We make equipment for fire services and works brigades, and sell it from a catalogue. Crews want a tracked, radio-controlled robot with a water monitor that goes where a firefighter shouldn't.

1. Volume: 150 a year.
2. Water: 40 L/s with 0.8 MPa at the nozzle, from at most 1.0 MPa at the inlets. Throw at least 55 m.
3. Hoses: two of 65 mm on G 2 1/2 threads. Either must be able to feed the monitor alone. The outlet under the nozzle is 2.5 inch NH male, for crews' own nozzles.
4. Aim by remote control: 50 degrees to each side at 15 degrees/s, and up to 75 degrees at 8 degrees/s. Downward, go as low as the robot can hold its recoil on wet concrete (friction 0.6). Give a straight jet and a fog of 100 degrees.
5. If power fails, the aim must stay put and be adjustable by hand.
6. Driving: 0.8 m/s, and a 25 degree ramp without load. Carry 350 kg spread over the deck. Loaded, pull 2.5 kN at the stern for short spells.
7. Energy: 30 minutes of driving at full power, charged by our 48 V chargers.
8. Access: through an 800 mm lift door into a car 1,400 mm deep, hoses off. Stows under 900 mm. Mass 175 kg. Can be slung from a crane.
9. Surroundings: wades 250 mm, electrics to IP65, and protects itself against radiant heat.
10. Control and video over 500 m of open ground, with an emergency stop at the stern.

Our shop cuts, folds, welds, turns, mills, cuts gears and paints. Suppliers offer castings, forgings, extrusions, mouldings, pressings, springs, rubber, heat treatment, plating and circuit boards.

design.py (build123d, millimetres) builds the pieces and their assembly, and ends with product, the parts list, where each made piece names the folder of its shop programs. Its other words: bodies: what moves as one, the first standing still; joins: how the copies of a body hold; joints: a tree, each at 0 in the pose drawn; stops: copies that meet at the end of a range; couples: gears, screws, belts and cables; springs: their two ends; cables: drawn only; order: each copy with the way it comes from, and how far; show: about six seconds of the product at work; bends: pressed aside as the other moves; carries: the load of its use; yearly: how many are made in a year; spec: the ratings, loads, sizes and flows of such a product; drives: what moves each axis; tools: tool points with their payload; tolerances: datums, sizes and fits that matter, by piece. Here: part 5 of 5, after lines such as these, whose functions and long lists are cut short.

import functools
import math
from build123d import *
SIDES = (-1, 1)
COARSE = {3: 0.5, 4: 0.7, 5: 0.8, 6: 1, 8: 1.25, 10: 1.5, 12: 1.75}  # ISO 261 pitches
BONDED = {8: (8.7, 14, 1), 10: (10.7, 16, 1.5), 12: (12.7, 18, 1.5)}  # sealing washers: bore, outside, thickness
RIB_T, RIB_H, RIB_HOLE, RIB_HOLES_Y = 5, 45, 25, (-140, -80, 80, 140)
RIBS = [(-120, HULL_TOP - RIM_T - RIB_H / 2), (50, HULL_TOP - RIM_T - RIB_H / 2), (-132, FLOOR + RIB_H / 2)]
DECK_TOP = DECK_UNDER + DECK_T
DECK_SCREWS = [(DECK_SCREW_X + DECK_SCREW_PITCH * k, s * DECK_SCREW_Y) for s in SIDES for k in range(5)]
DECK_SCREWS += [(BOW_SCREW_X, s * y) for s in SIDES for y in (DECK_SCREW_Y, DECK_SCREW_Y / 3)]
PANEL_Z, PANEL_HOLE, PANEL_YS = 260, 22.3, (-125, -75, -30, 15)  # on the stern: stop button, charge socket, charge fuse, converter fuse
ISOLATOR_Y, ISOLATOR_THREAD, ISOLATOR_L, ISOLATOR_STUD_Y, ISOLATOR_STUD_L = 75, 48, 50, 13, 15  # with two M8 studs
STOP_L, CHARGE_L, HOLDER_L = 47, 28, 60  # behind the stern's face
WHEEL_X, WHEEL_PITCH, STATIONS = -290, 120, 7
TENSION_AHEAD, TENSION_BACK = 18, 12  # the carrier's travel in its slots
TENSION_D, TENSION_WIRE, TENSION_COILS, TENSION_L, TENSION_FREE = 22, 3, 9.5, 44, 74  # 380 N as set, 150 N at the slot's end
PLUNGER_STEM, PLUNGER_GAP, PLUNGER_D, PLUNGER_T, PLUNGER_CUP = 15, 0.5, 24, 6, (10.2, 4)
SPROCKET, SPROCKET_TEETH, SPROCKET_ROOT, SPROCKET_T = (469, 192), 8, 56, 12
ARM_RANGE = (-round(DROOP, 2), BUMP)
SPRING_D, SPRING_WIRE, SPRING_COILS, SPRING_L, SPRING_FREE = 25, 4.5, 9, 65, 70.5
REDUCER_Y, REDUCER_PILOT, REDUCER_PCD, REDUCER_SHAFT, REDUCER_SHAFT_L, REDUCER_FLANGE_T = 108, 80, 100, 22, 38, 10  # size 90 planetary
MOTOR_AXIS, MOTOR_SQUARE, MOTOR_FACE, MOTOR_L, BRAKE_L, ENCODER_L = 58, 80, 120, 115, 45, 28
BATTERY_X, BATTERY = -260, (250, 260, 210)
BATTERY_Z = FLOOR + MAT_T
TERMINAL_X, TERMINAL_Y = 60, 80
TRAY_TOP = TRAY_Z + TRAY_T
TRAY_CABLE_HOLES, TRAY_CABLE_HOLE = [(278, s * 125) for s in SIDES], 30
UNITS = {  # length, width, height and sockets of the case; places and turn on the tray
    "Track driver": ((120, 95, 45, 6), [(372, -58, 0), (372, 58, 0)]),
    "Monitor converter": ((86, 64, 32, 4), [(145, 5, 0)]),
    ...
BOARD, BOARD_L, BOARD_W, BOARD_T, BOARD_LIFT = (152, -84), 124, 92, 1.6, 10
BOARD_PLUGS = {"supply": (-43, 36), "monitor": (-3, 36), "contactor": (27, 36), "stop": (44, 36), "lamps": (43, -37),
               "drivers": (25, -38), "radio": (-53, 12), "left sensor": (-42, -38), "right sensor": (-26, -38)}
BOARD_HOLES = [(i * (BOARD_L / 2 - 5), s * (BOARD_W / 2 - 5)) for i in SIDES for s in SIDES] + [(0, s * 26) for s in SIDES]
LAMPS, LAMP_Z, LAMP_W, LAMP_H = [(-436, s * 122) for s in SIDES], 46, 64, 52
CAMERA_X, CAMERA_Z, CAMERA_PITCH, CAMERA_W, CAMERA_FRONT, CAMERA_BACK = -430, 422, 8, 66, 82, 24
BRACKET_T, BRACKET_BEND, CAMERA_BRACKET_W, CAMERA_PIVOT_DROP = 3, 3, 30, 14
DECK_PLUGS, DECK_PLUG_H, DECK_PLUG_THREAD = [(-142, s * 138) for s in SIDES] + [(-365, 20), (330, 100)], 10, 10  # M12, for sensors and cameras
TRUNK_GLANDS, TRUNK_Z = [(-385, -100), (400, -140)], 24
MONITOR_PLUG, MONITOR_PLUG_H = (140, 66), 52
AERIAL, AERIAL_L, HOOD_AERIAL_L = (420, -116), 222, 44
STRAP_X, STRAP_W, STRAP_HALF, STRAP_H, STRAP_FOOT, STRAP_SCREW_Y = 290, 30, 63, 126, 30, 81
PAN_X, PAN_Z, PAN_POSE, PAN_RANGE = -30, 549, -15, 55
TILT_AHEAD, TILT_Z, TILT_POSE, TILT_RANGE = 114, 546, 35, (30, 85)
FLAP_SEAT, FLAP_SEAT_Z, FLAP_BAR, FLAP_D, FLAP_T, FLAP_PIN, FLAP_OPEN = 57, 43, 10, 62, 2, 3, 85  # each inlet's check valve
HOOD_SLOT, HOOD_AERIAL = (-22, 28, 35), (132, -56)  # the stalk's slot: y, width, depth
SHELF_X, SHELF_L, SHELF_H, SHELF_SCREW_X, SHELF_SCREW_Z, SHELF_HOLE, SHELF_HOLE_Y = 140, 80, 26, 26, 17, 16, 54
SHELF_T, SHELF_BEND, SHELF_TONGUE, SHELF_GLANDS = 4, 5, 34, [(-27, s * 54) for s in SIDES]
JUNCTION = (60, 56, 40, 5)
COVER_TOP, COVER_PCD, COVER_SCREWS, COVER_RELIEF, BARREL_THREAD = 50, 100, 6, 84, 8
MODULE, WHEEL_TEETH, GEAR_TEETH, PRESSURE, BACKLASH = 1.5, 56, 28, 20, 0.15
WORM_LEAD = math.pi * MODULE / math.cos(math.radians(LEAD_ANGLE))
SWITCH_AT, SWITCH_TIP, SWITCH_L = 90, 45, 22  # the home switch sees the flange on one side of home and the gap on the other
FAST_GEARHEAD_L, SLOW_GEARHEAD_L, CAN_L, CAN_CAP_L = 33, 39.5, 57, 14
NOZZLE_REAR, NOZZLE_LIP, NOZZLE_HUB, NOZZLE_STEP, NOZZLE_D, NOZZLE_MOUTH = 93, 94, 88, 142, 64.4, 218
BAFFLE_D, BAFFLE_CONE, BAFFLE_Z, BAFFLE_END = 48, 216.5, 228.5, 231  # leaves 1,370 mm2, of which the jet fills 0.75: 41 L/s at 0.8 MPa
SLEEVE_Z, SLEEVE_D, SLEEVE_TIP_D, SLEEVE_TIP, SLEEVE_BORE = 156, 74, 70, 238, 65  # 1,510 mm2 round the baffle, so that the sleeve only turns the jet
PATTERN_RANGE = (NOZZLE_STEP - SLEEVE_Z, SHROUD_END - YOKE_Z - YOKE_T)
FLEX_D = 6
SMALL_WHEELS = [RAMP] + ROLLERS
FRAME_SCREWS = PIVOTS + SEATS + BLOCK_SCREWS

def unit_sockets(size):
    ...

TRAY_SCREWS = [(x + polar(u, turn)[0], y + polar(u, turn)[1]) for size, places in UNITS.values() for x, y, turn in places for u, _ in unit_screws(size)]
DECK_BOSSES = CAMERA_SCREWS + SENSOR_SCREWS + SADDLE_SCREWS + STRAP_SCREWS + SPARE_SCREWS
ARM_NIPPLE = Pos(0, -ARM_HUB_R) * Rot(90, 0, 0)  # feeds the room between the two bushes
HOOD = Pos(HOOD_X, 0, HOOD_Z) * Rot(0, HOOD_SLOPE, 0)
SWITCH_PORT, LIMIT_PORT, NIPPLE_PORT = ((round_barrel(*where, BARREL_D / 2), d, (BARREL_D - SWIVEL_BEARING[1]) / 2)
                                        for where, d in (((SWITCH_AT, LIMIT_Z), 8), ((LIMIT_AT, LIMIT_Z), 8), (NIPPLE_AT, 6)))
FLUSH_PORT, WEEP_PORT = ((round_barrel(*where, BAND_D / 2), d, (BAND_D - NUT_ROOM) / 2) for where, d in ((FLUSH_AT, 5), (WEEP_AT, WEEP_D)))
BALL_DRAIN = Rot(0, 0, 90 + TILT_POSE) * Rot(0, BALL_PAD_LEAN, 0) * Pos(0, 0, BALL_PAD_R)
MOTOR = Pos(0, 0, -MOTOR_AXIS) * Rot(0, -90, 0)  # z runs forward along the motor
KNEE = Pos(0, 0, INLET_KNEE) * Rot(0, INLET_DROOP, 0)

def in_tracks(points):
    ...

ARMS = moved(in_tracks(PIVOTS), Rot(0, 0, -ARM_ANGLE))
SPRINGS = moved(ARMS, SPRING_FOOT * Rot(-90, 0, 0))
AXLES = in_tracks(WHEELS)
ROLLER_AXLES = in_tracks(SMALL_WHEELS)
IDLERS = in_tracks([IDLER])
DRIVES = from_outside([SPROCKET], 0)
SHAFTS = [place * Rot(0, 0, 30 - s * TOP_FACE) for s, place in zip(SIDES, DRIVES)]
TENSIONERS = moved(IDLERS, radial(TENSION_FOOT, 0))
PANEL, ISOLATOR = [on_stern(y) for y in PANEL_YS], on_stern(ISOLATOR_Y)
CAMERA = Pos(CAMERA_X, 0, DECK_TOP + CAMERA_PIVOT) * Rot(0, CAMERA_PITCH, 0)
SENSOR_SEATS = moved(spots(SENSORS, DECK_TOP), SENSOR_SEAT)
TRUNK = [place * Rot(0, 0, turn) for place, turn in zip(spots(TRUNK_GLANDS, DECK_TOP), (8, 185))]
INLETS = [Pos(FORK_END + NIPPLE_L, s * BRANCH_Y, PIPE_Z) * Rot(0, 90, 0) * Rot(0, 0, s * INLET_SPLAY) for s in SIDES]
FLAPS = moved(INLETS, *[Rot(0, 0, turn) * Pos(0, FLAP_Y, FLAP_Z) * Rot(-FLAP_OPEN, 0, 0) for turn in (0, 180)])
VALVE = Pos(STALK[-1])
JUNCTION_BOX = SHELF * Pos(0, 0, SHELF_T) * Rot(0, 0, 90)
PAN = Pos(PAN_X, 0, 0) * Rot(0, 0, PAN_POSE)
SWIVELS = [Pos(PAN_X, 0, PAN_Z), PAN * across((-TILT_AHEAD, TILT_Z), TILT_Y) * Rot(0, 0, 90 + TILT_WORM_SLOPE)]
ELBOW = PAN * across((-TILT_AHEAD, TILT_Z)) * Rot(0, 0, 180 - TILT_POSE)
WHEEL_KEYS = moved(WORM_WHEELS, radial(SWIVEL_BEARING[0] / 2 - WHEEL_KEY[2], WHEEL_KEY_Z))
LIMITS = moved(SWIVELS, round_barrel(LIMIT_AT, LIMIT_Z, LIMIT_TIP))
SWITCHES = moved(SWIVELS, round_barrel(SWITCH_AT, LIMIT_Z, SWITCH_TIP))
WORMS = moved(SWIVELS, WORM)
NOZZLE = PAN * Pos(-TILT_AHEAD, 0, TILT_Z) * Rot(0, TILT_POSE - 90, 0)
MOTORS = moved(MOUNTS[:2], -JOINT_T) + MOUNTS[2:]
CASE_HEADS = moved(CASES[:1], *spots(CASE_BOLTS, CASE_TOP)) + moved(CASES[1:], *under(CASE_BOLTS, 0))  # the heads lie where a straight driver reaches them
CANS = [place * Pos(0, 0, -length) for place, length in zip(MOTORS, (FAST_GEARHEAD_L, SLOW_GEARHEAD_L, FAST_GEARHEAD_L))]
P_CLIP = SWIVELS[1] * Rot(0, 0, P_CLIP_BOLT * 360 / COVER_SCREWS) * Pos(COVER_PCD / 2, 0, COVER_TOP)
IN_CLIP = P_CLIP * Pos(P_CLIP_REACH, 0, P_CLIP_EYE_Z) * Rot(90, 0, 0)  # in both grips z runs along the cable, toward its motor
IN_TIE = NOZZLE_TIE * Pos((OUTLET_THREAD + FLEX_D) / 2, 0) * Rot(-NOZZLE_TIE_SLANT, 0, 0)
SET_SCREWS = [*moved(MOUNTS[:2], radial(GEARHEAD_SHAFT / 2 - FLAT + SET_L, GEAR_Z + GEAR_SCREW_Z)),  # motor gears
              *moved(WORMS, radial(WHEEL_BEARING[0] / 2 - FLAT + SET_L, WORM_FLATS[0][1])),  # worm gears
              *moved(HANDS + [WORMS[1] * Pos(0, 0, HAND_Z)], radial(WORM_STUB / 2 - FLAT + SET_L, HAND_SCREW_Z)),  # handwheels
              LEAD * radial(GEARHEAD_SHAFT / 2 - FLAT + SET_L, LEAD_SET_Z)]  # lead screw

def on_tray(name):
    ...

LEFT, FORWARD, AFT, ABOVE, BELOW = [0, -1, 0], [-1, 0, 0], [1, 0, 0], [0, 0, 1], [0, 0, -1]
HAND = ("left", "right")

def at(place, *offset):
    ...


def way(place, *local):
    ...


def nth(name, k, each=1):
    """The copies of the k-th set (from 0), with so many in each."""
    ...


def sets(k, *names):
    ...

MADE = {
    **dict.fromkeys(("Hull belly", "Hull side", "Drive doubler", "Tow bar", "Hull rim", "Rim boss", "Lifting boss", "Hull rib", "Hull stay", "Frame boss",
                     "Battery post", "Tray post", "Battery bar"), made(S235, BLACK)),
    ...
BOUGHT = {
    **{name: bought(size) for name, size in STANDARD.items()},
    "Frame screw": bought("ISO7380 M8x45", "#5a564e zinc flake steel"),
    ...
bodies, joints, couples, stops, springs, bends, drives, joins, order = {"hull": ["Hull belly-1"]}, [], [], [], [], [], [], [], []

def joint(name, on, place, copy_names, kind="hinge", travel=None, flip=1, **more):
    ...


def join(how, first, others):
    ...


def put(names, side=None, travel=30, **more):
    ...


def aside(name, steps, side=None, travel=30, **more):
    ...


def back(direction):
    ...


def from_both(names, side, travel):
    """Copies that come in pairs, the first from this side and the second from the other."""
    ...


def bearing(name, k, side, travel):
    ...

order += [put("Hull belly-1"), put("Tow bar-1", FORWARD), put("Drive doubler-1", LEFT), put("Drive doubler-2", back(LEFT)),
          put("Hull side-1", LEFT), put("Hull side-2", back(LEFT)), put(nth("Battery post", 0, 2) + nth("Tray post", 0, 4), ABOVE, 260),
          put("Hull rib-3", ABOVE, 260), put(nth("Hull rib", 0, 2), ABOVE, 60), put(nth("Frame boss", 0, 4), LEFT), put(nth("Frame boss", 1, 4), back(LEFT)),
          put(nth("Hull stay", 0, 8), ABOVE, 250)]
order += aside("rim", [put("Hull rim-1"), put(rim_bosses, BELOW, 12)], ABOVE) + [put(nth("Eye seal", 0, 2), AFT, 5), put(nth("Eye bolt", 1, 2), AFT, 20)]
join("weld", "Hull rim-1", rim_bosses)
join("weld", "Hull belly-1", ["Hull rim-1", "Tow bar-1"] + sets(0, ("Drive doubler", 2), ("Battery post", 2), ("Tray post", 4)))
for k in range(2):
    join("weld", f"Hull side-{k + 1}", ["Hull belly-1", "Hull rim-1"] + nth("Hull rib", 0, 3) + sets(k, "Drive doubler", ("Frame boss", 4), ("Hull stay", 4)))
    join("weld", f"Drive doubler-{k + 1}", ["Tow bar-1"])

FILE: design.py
# Track drives: 0.96 m/s, and together a pull of 1.8 kN, 2.9 kN at the peak.
for k, s in enumerate(SIDES):
    out, side, key_way = [0, s, 0], HAND[k], way(SHAFTS[k], 1, 0, 0)
    joint(f"{side} sprocket", "hull", in_tracks([SPROCKET])[k], sets(k, "Reducer shaft", "Coupling", ("Coupling key", 2), ("Drive bearing inner", 2), "Bearing spacer", "Shaft circlip",
                                                                   "Sprocket shaft", "Hub key", "Sprocket hub", "Sprocket", ("Sprocket screw", 6), "Hub cap", "Hub bolt"))
    drives.append({"joint": f"{side} sprocket", "by": sets(k, "Track reducer", "Reducer shaft"), "rated": 56, "peak": 90, "speed": 900, "brake": True})
    join("press", f"Sprocket shaft-{k + 1}", nth("Drive bearing inner", k, 2))
    join("press", f"Bearing housing-{k + 1}", nth("Shaft seal", k) + nth("Drive bearing outer", k, 2))
    join("snap", f"Bearing housing-{k + 1}", nth("Housing circlip", k))
    join("snap", f"Sprocket shaft-{k + 1}", nth("Shaft circlip", k))
    order += aside(f"{side} gear motor", [
        put(sets(k, "Track reducer", "Reducer shaft", "Track motor", "Track brake", "Track encoder")), put(f"Coupling key-{2 * k + 1}", key_way, 10),
        put(nth("Coupling", k), out, 40), put(nth("Reducer flange", k), out, 80), put(nth("Reducer screw", k, 4), back(out), 25)],
        path=[[0, -4.5 * s, 0], [-70, 0, 0], [0, 0, 90], [0, -36 * s, 0], [0, 0, 200]]) + [put(nth("Flange screw", k, 2), out, 50)]
    order += aside(f"{side} bearing housing", [
        put(nth("Bearing housing", k)), put(nth("Shaft seal", k), out, 10), bearing("Drive", 2 * k + 1, back(out), 100), put(nth("Sprocket shaft", k), out, 110),
        put(nth("Bearing spacer", k), back(out), 85), bearing("Drive", 2 * k, back(out), 55), put(nth("Shaft circlip", k), back(out), 40),
        put(nth("Housing circlip", k), back(out), 40), put(f"Coupling key-{2 * k + 2}", path=[[5 * v for v in key_way], [0, -35 * s, 0]])], out, 45)
    order += [put(nth("Screw seal", k, 6), out, 60), put(nth("Housing screw", k, 6), out, 80), put(nth("Hub key", k), key_way, 10), put(nth("Sprocket hub", k), out, 40), put(nth("Sprocket", k), out, 30),
              put(nth("Sprocket screw", k, 6), out, 25), put(nth("Hub cap", k), out, 10), put(nth("Hub bolt", k), out, 30)]

# Track frames, each built on the bench on its outer plate, whose screws stand up and locate every piece, and bolted to the hull's bosses.
# The springs go in free, with the arms hanging and the jack screw backed off; each arm is then lifted by hand and its stop pin pressed in.
for k, s in enumerate(SIDES):
    out, inward, side = [0, s, 0], [0, -s, 0], HAND[k]
    rollers = range(k * len(SMALL_WHEELS), (k + 1) * len(SMALL_WHEELS))
    roller_axles = [f"Road axle-{len(AXLES) + n + 1}" for n in rollers]
    outboard, inboard = [2 * n + k for n in rollers], [2 * n + 1 - k for n in rollers]
    join("press", f"Inner plate-{k + 1}", [f"Roller bearing outer-{n + 1}" for n in inboard] + nth("Stop pin", k, STATIONS))
    join("press", f"Outer plate-{k + 1}", [f"Roller bearing outer-{n + 1}" for n in outboard])
    steps = [put(nth("Outer plate", k)), put(nth("Frame screw", k, len(FRAME_SCREWS)) + nth("Mounting screw", k, 4), out, 55)]
    belted = []
    for i in range(STATIONS):
        n, arm, along = k * STATIONS + i, f"{side} arm {i + 1}", way(SPRINGS[0])
        joint(arm, "hull", ARMS[n], sets(n, "Arm", ("Arm bush", 2), ("Pivot ring", 2), "Pivot nipple", "Wheel hub", ("Wheel bearing outer", 2), "Wheel circlip"), travel=ARM_RANGE)
        joint(f"{side} wheel {i + 1}", arm, AXLES[n],
              sets(n, "Road axle", ("Wheel bearing inner", 2), "Hub spacer", ("Axle spacer", 2), ("Road wheel", 2), ("Wheel washer", 2), ("Wheel nut", 2)))
        belted.append((f"{side} wheel {i + 1}", f"Road wheel-{2 * n + 2}"))
        stops += [{"joint": arm, "at": end, "between": sets(n, "Arm", "Stop pin")} for end in ARM_RANGE]
        springs.append({"copy": f"Spring-{n + 1}", "from": [arm, at(SPRINGS[n])], "to": ["hull", at(SPRINGS[n], 0, 0, SPRING_L)]})
        bends.append(sets(n, "Buffer", "Arm"))
        join("press", f"Arm-{n + 1}", sets(n, ("Arm bush", 2), "Wheel hub"))
        join("press", f"Wheel hub-{n + 1}", nth("Wheel bearing outer", n, 2))
        join("press", f"Road axle-{n + 1}", nth("Wheel bearing inner", n, 2))
        join("snap", f"Wheel hub-{n + 1}", nth("Wheel circlip", n))
        steps += aside(arm, [put(nth("Arm", n)), *from_both(nth("Arm bush", n, 2), LEFT, 12), put(nth("Wheel hub", n), LEFT, 50), put(nth("Wheel circlip", n), back(LEFT), 30),
                             bearing("Wheel", 2 * n, LEFT, 10), put(nth("Hub spacer", n), back(LEFT), 66), bearing("Wheel", 2 * n + 1, back(LEFT), 10),
                             put(nth("Pivot sleeve", n), LEFT, 30), *from_both(nth("Pivot ring", n, 2), LEFT, 6), put(nth("Pivot nipple", n), way(ARMS[n] * ARM_NIPPLE), 8),
                             put(nth("Spring", n), along, 10),
                             *aside(f"{side} seat {i + 1}", [put(nth("Spring seat", n)), put(nth("Buffer", n), back(along), 8)], along, 60)], inward, 65)
    steps += [put(nth("Frame spacer", k, 4), inward, 50)]
    steps += aside(f"{side} tensioner", [
        put(nth("Idler carrier", k)), bearing("Idler", 2 * k, LEFT, 12), put(nth("Carrier spacer", k), back(LEFT), 66), bearing("Idler", 2 * k + 1, back(LEFT), 12),
        put(nth("Tension spring", k), AFT, 10), put(nth("Tension plunger", k), AFT, 48),
        *aside(f"{side} jack", [put(nth("Jack screw", k)), put(nth("Jack nut", k), FORWARD, 50), put(nth("Tension block", k), FORWARD, 45)], AFT, 10)], inward, 65)
    steps += [put(nth("Inner plate", k), inward, 40), put(nth("Stop pin", k, STATIONS), inward, 40), put(nth("Frame nut", k, len(FRAME_SCREWS)), inward, 12),
              *[bearing("Roller", n, out, 10) for n in outboard], put(nth("Road axle", k, STATIONS) + nth("Idler axle", k) + roller_axles, out, 110),
              put(nth("Roller spacer", k, len(rollers)), inward, 80), *[bearing("Roller", n, inward, 60) for n in inboard],
              *from_both(nth("Axle spacer", k, 2 * STATIONS) + nth("Idler spacer", k, 2), LEFT, 35),
              *from_both(sets(k, ("Road wheel", 2 * STATIONS), ("Idler", 2), ("Ramp wheel", 2), ("Return roller", 6)), LEFT, 45),
              *from_both(sets(k, ("Wheel washer", 2 * STATIONS), ("Idler washer", 2), ("Roller washer", 8)), LEFT, 20),
              *from_both(sets(k, ("Wheel nut", 2 * STATIONS), ("Idler nut", 2), ("Roller nut", 8)), LEFT, 20)]
    order += aside(f"{side} track frame", steps, out, 130)
    order += [put(nth("Track", k), in_place="wound")]
    join("press", f"Idler carrier-{k + 1}", nth("Idler bearing outer", k, 2))
    join("press", f"Idler axle-{k + 1}", nth("Idler bearing inner", k, 2))
    # With the robot standing, the jack screw is set until the plunger's stem is 0.5 off the carrier. The spring then takes up the slack that bump makes.
    carrier = f"{side} carrier"
    joint(carrier, "hull", TENSIONERS[k], sets(k, "Idler carrier", ("Idler bearing outer", 2)), "slide", (-TENSION_AHEAD, PLUNGER_GAP))
    stops += [{"joint": carrier, "at": end, "between": sets(k, "Idler carrier", name)} for end, name in ((-TENSION_AHEAD, "Outer plate"), (PLUNGER_GAP, "Tension plunger"))]
    springs.append({"copy": f"Tension spring-{k + 1}", "from": [carrier, at(TENSIONERS[k])], "to": ["hull", at(TENSIONERS[k], 0, 0, TENSION_L)]})
    bends += [[f"Track-{k + 1}", wheel] for wheel in nth("Idler", k, 2)]
    joint(f"{side} idler", carrier, IDLERS[k],
          sets(k, "Idler axle", ("Idler bearing inner", 2), "Carrier spacer", ("Idler spacer", 2), ("Idler", 2), ("Idler washer", 2), ("Idler nut", 2)))
    belted.append((f"{side} idler", f"Idler-{2 * k + 1}"))
    for i, n in enumerate(rollers):
        name, wheels = (f"{side} roller {i}", nth("Return roller", 3 * k + i - 1, 2)) if i else (f"{side} ramp wheel", nth("Ramp wheel", k, 2))
        joint(name, "hull", ROLLER_AXLES[n], [roller_axles[i]] + sets(n, ("Roller bearing inner", 2), "Roller spacer", ("Roller washer", 2), ("Roller nut", 2)) + wheels)
        join("press", roller_axles[i], nth("Roller bearing inner", n, 2))
        belted.append((name, wheels[0]))
    couples += [{"follows": name, "drive": f"{side} sprocket", "between": [wheel, f"Sprocket-{k + 1}"], "belt": f"Track-{k + 1}"} for name, wheel in belted]

# Electrics, then the deck.
order += [put(sets(0, "Stop button", "Stop head"), AFT, 55), put(sets(0, "Charge socket", "Charge fuse", "Converter fuse", "Isolator"), AFT, 70),
          *[put(nuts, path=[[-off, 0, 0], [0, 0, 10], [off - 115, 0, 0], [0, 0, 130]])
            for nuts, off in ((nth("Panel nut", 0, 2), STOP_L - 2), (nth("Panel nut", 1, 2), HOLDER_L - 2), (["Isolator nut-1"], ISOLATOR_L - 2))],
          put(nth("Rib grommet", 0, 2 * len(RIB_HOLES_Y)), AFT, 12),
          put("Battery mat-1", ABOVE, 260), put("Battery-1", ABOVE, 250), put("Battery pad-1", ABOVE, 40), put("Battery bar-1", ABOVE, 40), put(nth("Battery screw", 0, 2), ABOVE)]
order += aside("tray", [put("Tray-1"), put(nth("Tray grommet", 0, 2), ABOVE, 10), put(nth("Track driver", 0, 2) + sets(0, *list(UNITS)[1:]) + nth("Board spacer", 0, len(BOARD_HOLES)), ABOVE),
                        put(nth("Unit screw", 0, len(TRAY_SCREWS)), ABOVE, 70), put("Control board-1", ABOVE), put(nth("Board screw", 0, len(BOARD_HOLES)), ABOVE)], ABOVE, 110)
order += [put(nth("Tray screw", 0, 4), ABOVE, 110), put("Deck gasket-1", ABOVE)]
order += aside("deck", [
    put("Deck-1"), put(nth("Deck boss", 0, len(DECK_BOSSES)), BELOW), put(nth("Deck plug", 0, len(DECK_PLUGS)), ABOVE, 12), put(nth("Deck nut", 0, len(DECK_PLUGS)), BELOW, 10),
    put(["Camera bracket-1"] + nth("Sensor bracket", 0, 2), ABOVE), put(nth("Bracket screw", 0, 4) + nth("Spare screw", 0, 2), ABOVE, 17),
    put(nth("Heat sensor", 0, 2), way(SENSOR_SEATS[0]), 15), put(nth("Thin nut", 0, 2), back(way(SENSOR_SEATS[0])), 10),
    put(["Front camera-1", "Camera window-1"], ABOVE, 40), *from_both(nth("Camera screw", 0, 2), LEFT, 15),  # aimed by hand before its screws clamp it
    put(nth("Screw seal", 6, 2) + ["Aerial seal-1"], ABOVE, 5),
    put(sets(0, "Lamp", "Lamp lens"), ABOVE), put(sets(1, "Lamp", "Lamp lens"), ABOVE), put(nth("Elbow gland", 0, 2) + ["Monitor plug-1", "Aerial-1"], ABOVE),
    put(nth("Lamp nut", 0, 2) + nth("Gland nut", 0, 2) + ["Plug nut-1", "Aerial nut-1"], BELOW)], ABOVE, 40)
order += [put(nth("Deck screw", 0, len(DECK_SCREWS)), ABOVE, 17), put(nth("Lifting ring", 0, 2) + nth("Eye bolt", 0, 2), ABOVE, 20),
          put("Pedestal-1", ABOVE), put(nth("Pedestal screw", 0, 4), ABOVE, 40)]
join("weld", "Deck-1", nth("Deck boss", 0, len(DECK_BOSSES)))
join("snap", "Tray-1", nth("Tray grommet", 0, 2))
for k in range(2):
    join("snap", f"Hull rib-{k + 1}", nth("Rib grommet", k, len(RIB_HOLES_Y)))
join("glue", "Hull belly-1", ["Battery mat-1"])
join("glue", "Battery bar-1", ["Battery pad-1"])


# The monitor: three sections, each TIG-welded in a jig from finished pieces, pressure-tested and painted, and two swivels between them.
# Cover, bearings, key, wheel and nut go on a section's spigot at the bench; it then slips into its barrel by hand. Barrels and gear cases are packed with waterproof grease.
def swivel(k, name, section, *on_cover):
    """The section is swung aside by hand for each bolt of the cover, before the worm goes in."""
    up, tip = way(SWIVELS[k]), back(way(SWIVELS[k]))
    stack = [*aside(f"swivel cover {k + 1}", [put(nth("Swivel cover", k)), put(nth("Wiper ring", k), tip, 10)], tip, 100), bearing("Swivel", 2 * k + 1, tip, 90),
             put(nth("Wheel key", k), way(WHEEL_KEYS[k]), 5), put(nth("Worm wheel", k), tip, 80), bearing("Swivel", 2 * k, tip, 35), put(nth("Ring nut", k), tip, 25)]
    return [put(nth("Water ring", k), up, 90), put(nth("Cover gasket", k), up, 20), *aside(name, section + stack, up, 110), *on_cover,
            *[put(bolt, up, 13) for bolt in nth("Cover bolt", k, COVER_SCREWS)]]


def worm_drive(k, axis):
    along, bolt_way = way(WORMS[k]), way(CASE_HEADS[2 * k])

    def fit(names, lift, side=210):
        """The tilt drive's pieces come in from above, past the gooseneck, and then along the worm."""
        return put(names, path=[way(WORMS[k], 0, 0, lift), way(WORMS[k], *polar(180, side), 0)]) if k else put(names, along, lift + 120)

    steps = [put(nth("Limit bolt", k), way(LIMITS[k]), 15), put(nth("Limit nut", k), way(LIMITS[k]), 10),
             *[put(nth(name, k), way(SWIVELS[k] * port[0]), 10) for name, port in (("Home switch", SWITCH_PORT), ("Grease nipple", NIPPLE_PORT), ("Flush plug", FLUSH_PORT))],
             put(nth("Worm", k), back(along), 140, lead=WORM_LEAD, at=at(WORMS[k])), bearing("Worm", 2 * k, along, 46), bearing("Worm", 2 * k + 1, back(along), 12),
             *from_both(nth("Tube gasket", k, 2), along, 40), put(nth("Worm cap", k), back(along), 10), put(nth("Cap screw", k, 4), back(along), 16)]
    motor = sets(0, *[f"{axis} {part}" for part in ("gearhead", "motor", "encoder", "motor shaft")])
    on_plate = [put(nth("Gear plate", k)), put(nth("Motor gasket", k), back(along), 5), put(motor, back(along), 25), put(nth("Motor screw", k, 4), along, 15)]
    steps += [{"group": f"{axis} motor", "steps": on_plate}, fit(f"@{axis} motor", 38.5)]
    return steps + [put(nth("Plate screw", k, 4), along, 14), fit(nth("Motor gear", k), 15), put(f"Set screw-{k + 1}", way(SET_SCREWS[k]), 8),
                    fit(nth("Worm gear", k), 33), put(f"Set screw-{k + 3}", way(SET_SCREWS[k + 2]), 30), fit(nth("Case gasket", k), 32, 180), fit(nth("Gear cover", k), 31.5, 180),
                    put(nth("Case bolt", k, 2), along, 27), put(nth("Through bolt", k, 2), bolt_way, 32), put(nth("Case nut", k, 2), back(bolt_way), 6), fit(nth("Stub ring", k), 16)]


order += aside("feed pipe", [
    put("Base elbow-1"), put("Feed pipe-1", AFT), put("Y piece-1", AFT), put("Inlet nipple-1", AFT), put("Inlet nipple-2", AFT), put("Pipe saddle-1", BELOW), put("Drain boss-1", BELOW),
    put("Hood shelf-1", ABOVE), put("Spray stalk-1", ABOVE), put("Swivel housing-1", ABOVE, 5), put("Drain valve-1", BELOW, 12), put("Pipe tie-1", in_place="wound")], ABOVE, 40)
order += [put(nth("Foot bolt", 0, 2), ABOVE, 34), put(nth("Saddle bolt", 0, 2), ABOVE, 17)]
order += swivel(0, "gooseneck", [put("Gooseneck-1"), put("Return bend-1", way(PAN, 0, 1, 0)), put("Swivel housing-2", way(SWIVELS[1])),
                                 put("Lifting grip-1", way(PAN, 0, -1, 0), 40), put("Grip circlip-1", way(PAN, 0, 1, 0), 8)])
order += worm_drive(0, "Pan") + [put("Pan handwheel-1", LEFT, 15), put("Set screw-5", way(SET_SCREWS[4]), 8)]
order += swivel(1, "outlet", [put("Outlet elbow-1"), put("Outlet pipe-1", way(NOZZLE)), put("Drain screw-1", way(ELBOW * BALL_DRAIN), 8)],
                put(["Cable clip-1", "Clip liner-1"], way(P_CLIP), 10))
order += worm_drive(1, "Tilt") + [put("Handwheel shaft-1", way(WORMS[1]), 15), put("Set screw-7", way(SET_SCREWS[6]), 8),
                                  put("Tilt handwheel-1", way(WORMS[1]), 15), put("Set screw-6", way(SET_SCREWS[5]), 8)]
JET = way(NOZZLE)
order += aside("nozzle barrel", [put("Nozzle barrel-1"), put("Spider-1", back(JET), 40), put("Baffle-1", JET, 115), put("Baffle nut-1", back(JET), 30),
                                 put("Nozzle gasket-1", back(JET), 30), put("Guide ring-1", JET, 75), put("Sleeve ring-1", JET, 30), put("Guide ring-2", JET, 20)], JET, 30)
thrust = [put("Lead screw-1"), put("Set screw-8", way(SET_SCREWS[7]), 8),
          *aside("thrust block", [put("Thrust block-1"), bearing("Thrust", 0, back(JET), 20), put("Block circlip-1", back(JET), 12)], JET, 50), put("Screw circlip-1", JET, 32)]
order += aside("nozzle plate", [put("Nozzle plate-1"), put(sets(0, "Pattern gearhead", "Pattern motor", "Pattern encoder", "Pattern motor shaft"), back(JET), 45),
                                put(nth("Motor screw", 2, 4), JET, 15), *aside("lead screw", thrust, JET, 20), put(nth("Block screw", 0, 2), JET, 32)], JET, 215)
order += from_both(nth("Plate set screw", 0, 2), way(NOZZLE, 0, -1, 0), 7)
order += aside("pattern sleeve", [put("Pattern sleeve-1"), put("Yoke-1", back(JET), 15)], JET, 75)
order += [put(nth("Shroud post", 0, 2), JET, 50)] + aside("shroud", [put("Shroud band-1"), put("Shroud front-1", JET)], JET, 125)
order += [put(nth("Shroud screw", 0, 2), JET, 58), put("Spray shield-1", JET, 35), put(["Shelf grommet-1"] + nth("Shelf gland", 0, 2), ABOVE, 10), put(nth("Shelf nut", 0, 2), BELOW, 10),
          put("Junction box-1", ABOVE), put(nth("Junction screw", 0, 2), ABOVE, 50), put(["Spray valve-1", "Valve coil-1"], ABOVE, 12), put("Spray head-1", ABOVE, 12)]
order += [put("Nozzle tie-1", in_place="wound")]
order += aside("rear camera", [put("Camera strap-1"), put("Rear camera-1", ABOVE, 15), put("Thin nut-3", BELOW, 12)], ABOVE, 125) + [put(nth("Saddle bolt", 1, 2), ABOVE, 17)]
order += aside("hood", [put("Hood-1"), put("Hood aerial-1", way(HOOD), 15), put("Thin nut-4", back(way(HOOD)), 15)], path=[[58, 0, 0], [0, 0, 130]])
order += [put(nth("Hood screw", 0, 2), LEFT, 10), put(nth("Hood screw", 1, 2), back(LEFT), 10)]
for k in range(2):
    order += [put(sets(k, "Inlet collar", "Inlet union", ("Inlet flap", 2), "Inlet gasket", "Inlet elbow", ("Trunnion bolt", 2), "Hose coupling"), AFT, 25), put(nth("Hose end", k), way(INLETS[k] * KNEE), 20)]
    join("crimp", f"Inlet elbow-{k + 1}", nth("Hose coupling", k))
    join("press", ("Gooseneck-1", "Outlet elbow-1")[k], sets(k, "Worm wheel", ("Swivel bearing inner", 2)))
    join("press", f"Swivel housing-{k + 1}", nth("Worm bearing outer", k, 2))
    join("press", f"Worm-{k + 1}", nth("Worm bearing inner", k, 2))
for n, place in enumerate(FLAPS):  # the stream holds them open; a back flow shuts them
    joint(f"flap {n + 1}", "hull", place * Rot(0, 90, 0), nth("Inlet flap", n), travel=(0, FLAP_OPEN), holds_by="load")
    stops.append({"joint": f"flap {n + 1}", "at": FLAP_OPEN, "between": nth("Inlet flap", n) + nth("Inlet union", n // 2)})
join("weld", "Base elbow-1", ["Swivel housing-1", "Feed pipe-1"])
join("weld", "Feed pipe-1", ["Y piece-1", "Spray stalk-1", "Hood shelf-1", "Drain boss-1"])
join("tie", "Feed pipe-1", ["Pipe tie-1"])
join("weld", "Hood shelf-1", ["Spray stalk-1"])
join("weld", "Y piece-1", ["Inlet nipple-1", "Inlet nipple-2", "Pipe saddle-1"])
join("weld", "Gooseneck-1", ["Return bend-1"])
join("weld", "Return bend-1", ["Swivel housing-2"])
join("weld", "Outlet elbow-1", ["Outlet pipe-1"])
join("tie", "Outlet pipe-1", ["Nozzle tie-1"])
join("weld", "Shroud band-1", ["Shroud front-1"])
join("snap", "Hood shelf-1", ["Shelf grommet-1"])
join("press", "Nozzle barrel-1", ["Spider-1"])
join("snap", "Nozzle barrel-1", nth("Guide ring", 0, 2))
join("press", "Thrust block-1", ["Thrust bearing outer-1"])
join("snap", "Thrust block-1", ["Block circlip-1"])
join("press", "Lead screw-1", ["Thrust bearing inner-1"])
join("snap", "Lead screw-1", ["Screw circlip-1"])
join("press", "Spray valve-1", ["Valve coil-1"])  # the bought valve's own nut holds its coil
join("press", "Gooseneck-1", ["Lifting grip-1"])
join("snap", "Lifting grip-1", ["Grip circlip-1"])


def turning(k):
    return sets(k, ("Swivel bearing inner", 2), "Wheel key", "Worm wheel", "Ring nut")


joint("pan", "hull", SWIVELS[0], turning(0) + sets(0, "Gooseneck", "Lifting grip", "Grip circlip", "Return bend", "Tilt gearhead", "Tilt motor", "Tilt encoder", "Cable clip", "Clip liner")
      + sets(1, "Swivel housing", "Water ring", "Swivel cover", "Wiper ring", ("Cover bolt", COVER_SCREWS), ("Swivel bearing outer", 2), "Home switch", ("Worm bearing outer", 2),
             "Worm cap", ("Cap screw", 4), "Gear plate", ("Plate screw", 4), "Gear cover", "Stub ring", ("Case bolt", 2), ("Through bolt", 2), ("Case nut", 2), ("Motor screw", 4),
             "Limit bolt", "Limit nut", "Grease nipple", "Flush plug", "Cover gasket", ("Tube gasket", 2), "Case gasket", "Motor gasket"),
      travel=(-PAN_RANGE - PAN_POSE, PAN_RANGE - PAN_POSE))
joint("tilt", "pan", SWIVELS[1], turning(1) + nth("Motor screw", 2, 4)
      + sets(0, "Outlet elbow", "Drain screw", "Outlet pipe", "Nozzle tie", "Nozzle gasket", "Nozzle barrel", "Spider", "Baffle", "Baffle nut", "Sleeve ring", "Nozzle plate", ("Plate set screw", 2),
             "Pattern gearhead", "Pattern motor", "Pattern encoder", "Shroud band", "Shroud front", ("Shroud post", 2), ("Shroud screw", 2),
             ("Guide ring", 2), "Thrust block", "Thrust bearing outer", "Block circlip", ("Block screw", 2)),
      travel=[end - TILT_POSE for end in TILT_RANGE], flip=-1)
stops += [{"joint": axis["name"], "at": end, "between": sets(k, "Worm wheel", "Limit bolt")} for k, axis in enumerate(joints[-2:]) for end in axis["range"]]
joint("pattern", "tilt", NOZZLE * Pos(0, 0, SLEEVE_Z), sets(0, "Pattern sleeve", "Yoke", "Spray shield"), "slide", PATTERN_RANGE)
joint("pattern screw", "tilt", MOTORS[2], ["Pattern motor shaft-1", "Lead screw-1", "Set screw-8", "Thrust bearing inner-1", "Screw circlip-1"])
couples.append({"follows": "pattern screw", "drive": "pattern", "ratio": -360 / COARSE[8], "between": ["Lead screw-1", "Yoke-1"]})
stops += [{"joint": "pattern", "at": PATTERN_RANGE[0], "between": ["Pattern sleeve-1", "Nozzle barrel-1"]}, {"joint": "pattern", "at": PATTERN_RANGE[1], "between": ["Yoke-1", "Shroud front-1"]}]
for k, (axis, on, sense, extras) in enumerate((("pan", "hull", 1, ["Set screw-5"]), ("tilt", "pan", -1, ["Set screw-6", "Set screw-7", "Handwheel shaft-1"]))):
    shaft = f"{axis.title()} motor shaft-1"
    joint(f"{axis} worm", on, WORMS[k], sets(k, "Worm", ("Worm bearing inner", 2), "Worm gear") + [f"Set screw-{k + 3}", f"{axis.title()} handwheel-1"] + extras)
    joint(f"{axis} rotor", on, MOTORS[k], [shaft, f"Motor gear-{k + 1}", f"Set screw-{k + 1}"])
    couples += [{"follows": f"{axis} worm", "drive": axis, "ratio": sense * WHEEL_TEETH, "between": sets(k, "Worm", "Worm wheel")},
                {"follows": f"{axis} rotor", "drive": f"{axis} worm", "ratio": -1, "between": sets(k, "Motor gear", "Worm gear")}]
drives += [  # the worms give 0.4 of their input, the M8 screw 0.2; all three lock themselves
    {"joint": "pan", "by": ["Pan gearhead-1", "Pan motor shaft-1"], "rated": 20, "peak": 35, "speed": 20},
    {"joint": "tilt", "by": ["Tilt gearhead-1", "Tilt motor shaft-1"], "rated": 33, "peak": 60, "speed": 10},
    {"joint": "pattern", "by": ["Pattern gearhead-1", "Pattern motor shaft-1"], "rated": 600, "peak": 1000, "speed": 5},
]


def cable(d, finish, *route):
    """Straights and bends through the corners of a route; a body's name says what carries the corners after it."""
    body, corners = "hull", []
    for item in route:
        if isinstance(item, str):
            body = item
        else:
            corners.append((body, Vector(item)))
    legs = [b - a for (_, a), (_, b) in zip(corners, corners[1:])]
    through = [(*corners[0], legs[0])]
    for k, (body, corner) in enumerate(corners[1:-1]):
        come, go = legs[k:k + 2]
        room = min(come.length * (0.48 if k else 0.95), go.length * (0.48 if k + 2 < len(legs) else 0.95))
        reach = min(4 * d * math.tan(math.radians(come.get_angle(go)) / 2) + d, room)
        through += [(body, corner - come.normalized() * reach, come), (body, corner + go.normalized() * reach, go)]
    through.append((*corners[-1], legs[-1]))
    return {"d": d, "finish": finish, "through": [[body, [round(v, 1) for v in p], [round(v, 3) for v in ahead.normalized()]] for body, p, ahead in through]}


def socket(name, k, copy=0):
    return at(on_tray(name)[copy], *unit_sockets(UNITS[name][0])[k])


def stud(name, k, copy=0):
    """Where a ring lug or an angled plug lies on a socket."""
    x, y, z = socket(name, k, copy)
    return x, y, z - 2


def rise(point, z):
    return point, (*point[:2], z)


def drop(point, z):
    return rise(point, z)[::-1]


def plug(name):
    return BOARD[0] + BOARD_PLUGS[name][0], BOARD[1] + BOARD_PLUGS[name][1], TRAY_TOP + BOARD_LIFT + BOARD_T


def junction(k):
    return at(JUNCTION_BOX, *unit_sockets(JUNCTION)[k])


def through_ribs(y, lift=0):
    return (RIBS[0][0] - 15, y, RIBS[0][1] + lift), (RIBS[1][0] + 20, y, RIBS[1][1] + lift)


def service_loop(first, second, top):
    """A slack bight that hangs in the hull between two places (x, y)."""
    return (*first, top), (*first, LOOP_FOOT), (*second, LOOP_FOOT), (*second, top)


def deck_plug(k, outside=False):
    return *DECK_PLUGS[k], DECK_TOP + (DECK_PLUG_H if outside else -DECK_PLUG_THREAD)


def through_shelf(k, top, foot):
    return [(SHELF_X + SHELF_GLANDS[k][0], SHELF_GLANDS[k][1], height) for height in (top, foot)]


def through_grip(place, before, after):
    return [at(place, 0, 0, z) for z in (-before, 0, after)]


def motor_end(k, beyond=0):
    return at(CANS[k], 0, 0, -CAN_L - CAN_CAP_L - beyond)


PLUS, MINUS, SHEATH, GREY = "red rubber", "black rubber", "black rubber", "grey rubber"
POLES = [(BATTERY_X + TERMINAL_X, s * TERMINAL_Y, BATTERY_Z + BATTERY[2] + 7) for s in SIDES]
ISOLATOR_STUDS = [at(ISOLATOR, -4, s * ISOLATOR_STUD_Y, -ISOLATOR_L - ISOLATOR_STUD_L / 2) for s in SIDES]
LOOP_FOOT = 160

# 48 V, 100 A, from the battery: main fuse, isolator, then the contactor and a lead of 16 mm2 to each track driver (25 A each, 40 A peak; 86 A at most with the converters).
#   47 ohms across the contactor fill the drivers' capacitors before it closes. Each driver feeds its motor, reads its encoder, and takes its orders by RS485.
#   The charge socket is tapped between fuse and isolator through 20 A; both converters between isolator and contactor through 10 A. These two fuses are changed from outside.
# 24 V, 10 A, from the monitor converter: the control board, which switches both lamps (1.5 A), the spray valve (0.35 A) and the contactor's coil (0.13 A),
#   drives the pan, tilt and pattern motors (1 A each, limited to 2.1 A, the pattern motor to 1.6 A) and feeds both heat sensors and both home switches.
#   No lead outside the hull can pull this rail down: lamps, valve and motors each hang on a bridge that limits its current and shuts off on a short,
#   and each heat sensor and the home switches are fed through 470 ohms. All recover by themselves. Brakes and coil have a fuse of 2 A, the regulators one of 1 A.
#   The stop button's first contact carries that coil, the three monitor motors and, in the drivers' bus cable, both brakes (0.5 A each) and both safe-torque-off inputs:
#   when it opens, the brakes lose their only supply and fall in. Its second contact tells the controller.
#   The pattern sleeve finds its zero against its back stop, at low current.
# 12 V, 3 A, from the camera converter: the radio (0.7 A), and through it both cameras (0.35 A each).
# 5 V, 0.5 A, on the control board: controller and RS485. A second, short-proof 5 V feeds the three monitor encoders; every signal from outside comes in through a resistor.
# Every lead to the deck ends there in a plug, and hangs in a service loop, so that the deck can be raised 250 and unplugged.
# The monitor's cable, with the hood aerial's coaxial core, runs from its plug on the deck to the junction box under the hood.
#   From there two service loops pass the swivels. The left, to the pattern motor, is 450 long from its gland in the shelf to the tie on the outlet pipe;
#   the right, to the tilt motor and its home switch, 380 from its gland to the clip on the tilt swivel's cover. Nothing holds a loop between these grips.
cables = [
    cable(8, PLUS, POLES[0], *through_ribs(-TERMINAL_Y, 3), (215, -80, 322), stud("Main fuse", 0)),
    cable(8, PLUS, stud("Main fuse", 1), (315, -8, 332), (440, -8, 332), *drop(ISOLATOR_STUDS[0], 322)),
    cable(8, PLUS, *rise(ISOLATOR_STUDS[1], 334), (420, 12, 342), (300, 12, 342), (268, 5, 322), stud("Contactor", 0)),
    cable(8, PLUS, stud("Contactor", 2), (300, 38, 322), (375, 38, 320), stud("Track driver", 4, 1)),
    cable(8, PLUS, stud("Contactor", 2), (295, 24, 318), (375, -30, 318), stud("Track driver", 4, 0)),
    cable(8, MINUS, POLES[1], *through_ribs(TERMINAL_Y - 4, 3), (110, 135, 322), (400, 135, 322), stud("Track driver", 5, 1)),
    cable(8, MINUS, stud("Track driver", 5, 1), (422, 0, 316), stud("Track driver", 5, 0)),
    cable(3, PLUS, stud("Contactor", 0), (232, -15, 312), stud("Precharge resistor", 1)),
    cable(3, PLUS, stud("Contactor", 2), (248, 15, 318), (252, -50, 305), stud("Precharge resistor", 0)),
    cable(4, PLUS, at(PANEL[1], -4, 0, -CHARGE_L), (465, -70, 266), (465, -36, 266), at(PANEL[2], 0, -5, -HOLDER_L)),
    cable(4, PLUS, at(PANEL[2], 0, 5, -HOLDER_L), (465, -22, 262), (462, 45, 280), ISOLATOR_STUDS[0]),
    cable(4, MINUS, at(PANEL[1], 4, 0, -CHARGE_L), (470, -80, 258), (455, -66, 310), stud("Track driver", 5, 0)),
    cable(4, PLUS, ISOLATOR_STUDS[1], (466, 80, 290), (460, 24, 268), at(PANEL[3], 0, 5, -HOLDER_L)),
    cable(4, PLUS, at(PANEL[3], 0, -5, -HOLDER_L), (455, 2, 266), (445, 0, 300), (305, 0, 300), (298, 66, 304), (205, 62, 304), (198, 20, 302), stud("Monitor converter", 3)),
    cable(4, MINUS, stud("Track driver", 5, 1), (405, 75, 328), (215, 42, 328), (165, 28, 304), stud("Monitor converter", 2)),
    cable(5, SHEATH, stud("Monitor converter", 1), (150, 45, 298), (205, 55, 294), stud("Camera converter", 0)),
    cable(5, SHEATH, stud("Camera converter", 1), (195, 113, 292), stud("Radio", 5)),
    cable(4, SHEATH, *rise(socket("Radio", 4), 312), *service_loop((232, 160), (262, 160), 318), *drop((MONITOR_PLUG[0] + 6, MONITOR_PLUG[1] + 6, DECK_TOP - 12), 330)),
    cable(6, SHEATH, stud("Monitor converter", 0), (*plug("supply")[:2], 300), plug("supply")),
    cable(4, SHEATH, *rise(plug("contactor"), 320), (205, 20, 320), stud("Contactor", 1)),
    cable(6, SHEATH, *rise(plug("stop"), 315), (235, -118, 315), (450, -118, 315), (465, PANEL_YS[0], PANEL_Z), at(PANEL[0], 0, 0, -STOP_L)),
    cable(5, GREY, *rise(plug("drivers"), 305), (225, -138, 305), (382, -138, 312), stud("Track driver", 3, 0)),
    cable(5, GREY, stud("Track driver", 3, 0), (382, 0, 312), stud("Track driver", 3, 1)),
    cable(4, GREY, *rise(plug("radio"), 305), (92, 50, 305), stud("Radio", 1)),
    cable(4, SHEATH, *rise(socket("Radio", 2), 338), *service_loop((232, -160), (262, -160), 328), *drop((*AERIAL, DECK_TOP + BONDED[12][2] - 12), 328)),
    cable(5, SHEATH, stud("Radio", 0), (90, 86, 330), *through_ribs(TERMINAL_Y + 5, 4)[::-1], (-170, 40, 344), (-300, 40, 344), *service_loop((-402, 60), (-402, 20), 333), *drop(deck_plug(2), 333)),

    cable(5, SHEATH, *rise(deck_plug(2, True), 400), at(CAMERA, CAMERA_BACK + 20, 0, CAMERA_PIVOT_DROP), at(CAMERA, CAMERA_BACK, 0, CAMERA_PIVOT_DROP)),
    cable(5, SHEATH, *rise(socket("Radio", 3), 322), *service_loop((247, 172), (287, 172), 328), *drop(deck_plug(3), 330)),
    cable(5, SHEATH, *rise(deck_plug(3, True), 400), (322, 72, 440), (322, 60, 520), (STRAP_X, 55, 532), (STRAP_X, 29, 532)),
    cable(7, SHEATH, *rise(plug("lamps"), 322), *service_loop((245, -172), (295, -172), 322), (325, -140, 322), *drop((*TRUNK_GLANDS[1], DECK_TOP - 12), 322)),
    cable(13, SHEATH, at(TRUNK[1], 36, 0, TRUNK_Z), (300, -146, 378), (230, -135, 366), (110, -110, 372), (40, -95, 400), (-46, -82, 418), (-130, -70, 398), (-260, -82, 378), at(TRUNK[0], 36, 0, TRUNK_Z)),
    *[cable(4, SHEATH, *rise((*TRUNK_GLANDS[0], DECK_TOP - 12), 330), *drop((*lamp, DECK_TOP + BONDED[8][2] - 14), 330)) for lamp in LAMPS],
    *[cable(4, SHEATH, at(seat, 0, 0, -7), at(seat, 0, 0, -26), *drop(deck_plug(k, True), 386)) for k, seat in enumerate(SENSOR_SEATS)],
    *[cable(4, SHEATH, *rise(deck_plug(k), 335), *service_loop((-228, s * 160), (-180, s * 160), 328), *through_ribs(s * 140), (80, -105, 315), *drop(plug(f"{HAND[k]} sensor"), 305))
      for k, s in enumerate(SIDES)],
    cable(10, SHEATH, *rise(plug("monitor"), 308), *service_loop((66, -48), (66, 56), 308), *drop((*MONITOR_PLUG, DECK_TOP - 12), 308)),
    cable(10, SHEATH, *rise((*MONITOR_PLUG, DECK_TOP + MONITOR_PLUG_H), 425), (SHELF_X, SHELF_HOLE_Y, 455), (SHELF_X, SHELF_HOLE_Y, 506), (SHELF_X, JUNCTION[0] / 2, 506)),
    cable(5, SHEATH, *rise(junction(3), 545), (95, 66, 530), motor_end(0, 15), motor_end(0)),
    cable(3, SHEATH, *rise(junction(2), 552), (50, 62, 566), at(SWITCHES[0], 0, 0, SWITCH_L + 14), at(SWITCHES[0], 0, 0, SWITCH_L)),
    cable(4, SHEATH, *rise(junction(1), 548), (70, -36, 565), (38, -36, 578), (42, -38, 630), (70, -48, 655), at(VALVE, 14, -24, -5)),
    cable(3, SHEATH, at(HOOD, *HOOD_AERIAL, -12), at(HOOD, *HOOD_AERIAL, -50), (SHELF_X + JUNCTION[1] / 2 + 12, -20, 500), (SHELF_X + JUNCTION[1] / 2, -20, 500)),
    cable(FLEX_D, GREY, *rise(junction(0), 548), *through_shelf(0, 548, 418), (10, -110, 424), "tilt", at(NOZZLE, 44, -44, 4), *through_grip(IN_TIE, 26, 22),
          at(NOZZLE, 0, 48, 70), at(NOZZLE, -52, 36, 50), at(NOZZLE, -70, 34, -16), motor_end(2, 32), motor_end(2)),
    cable(FLEX_D, GREY, *rise(junction(4), 548), *through_shelf(1, 548, 374), (50, 127, 375), "pan", *through_grip(IN_CLIP, 35, 30),
          at(PAN, -200, 68, 500), at(PAN, -245, 72, 598), motor_end(1)),
    cable(3, GREY, "pan", at(SWITCHES[1], 0, 0, SWITCH_L), at(SWITCHES[1], 0, 0, SWITCH_L + 26), at(PAN, -228, 80, 590), motor_end(1)),
]
for k, s in enumerate(SIDES):  # motor, brake and encoder, down through the tray
    face = DRIVES[k] * Pos(0, 0, REDUCER_Y) * MOTOR * Pos(0, 0, MOTOR_FACE)
    hole_x, hole_y = TRAY_CABLE_HOLES[k]
    for port, (d, r, z, dx, dy) in enumerate(((9, 52, MOTOR_L - 20, 0, 5), (4, 48, MOTOR_L + 30, -7, -4), (6, 40, MOTOR_L + BRAKE_L + 12, 5, -6))):
        start, end = stud("Track driver", port, k), at(face, r, 0, z)
        cables.append(cable(d, "orange rubber" if port == 0 else GREY, start, (start[0] - 10, s * (108 + 5 * port), start[2] + 3 * port), (hole_x + dx, hole_y + s * dy, 305),
                            (hole_x + dx, hole_y + s * dy, 225 if port else end[2]), *([(end[0], s * 122, end[2])] if port else []), end))

product = {
    "name": "Tracked firefighting robot with water monitor",
    "yearly": 150,
    "pieces": {**{name: {"folder": name.lower().replace(" ", "_"), **words} for name, words in MADE.items()}, **BOUGHT},
    "bodies": bodies, "joins": joins, "joints": joints, "stops": stops, "couples": couples, "springs": springs, "bends": bends, "drives": drives, "cables": cables, "order": order,
    "carries": [{"on": ["Deck-1"], "newtons": 3430}],
    # A frame's two plates are clamped face to face on jig pins in their end pivot holes, and the seats of the stop pins and bearings are reamed through both.
    # They are tagged, and are coated, fitted and replaced as a pair
    "tolerances": {"together": [["Inner plate", "Outer plate"]]},
    "spec": {
        "grams": 175000, "size": [None, 700, 750], "volts": 48, "watts": 2200, "ip": 65,
        "mates": [["Inlet nipple-1", "G2 1/2"], ["Inlet nipple-2", "G2 1/2"]],
        "flows": [{"of": "water", "bar": 10, "in": at(inlet * KNEE, 0, 0, 265), "out": at(NOZZLE, 0, 0, BAFFLE_END + 4),
                   "shut": {f"flap {2 * k + i}": FLAP_OPEN for i in (1, 2)}} for k, inlet in enumerate(INLETS)],
        "loads": [{"on": "Nozzle barrel-1", "newtons": 1600, "way": back(JET), "at": at(NOZZLE, 0, 0, NOZZLE_MOUTH)},  # recoil at 40 L/s
                  {"on": "Eye bolt-3", "newtons": 1250, "way": AFT}, {"on": "Eye bolt-4", "newtons": 1250, "way": AFT},  # 2.5 kN of towing
                  {"in": "Feed pipe-1", "bar": 10}],
    },
    "tools": [{"on": "Pattern sleeve-1", "at": at(NOZZLE, 0, 0, SLEEVE_TIP), "payload_kg": 1}],  # the water in the outlet and nozzle
    "show": [{"move": {"left sprocket": 360, "right sprocket": 360}, "seconds": 1.5}, {"move": {"pan": 50, "tilt": -5}, "seconds": 1.5},
             {"move": {"pan": -25, "tilt": 45, "pattern": PATTERN_RANGE[0]}, "seconds": 2.5}, {"move": {"pan": 0, "tilt": 0, "pattern": 0}, "seconds": 1.5}],
}
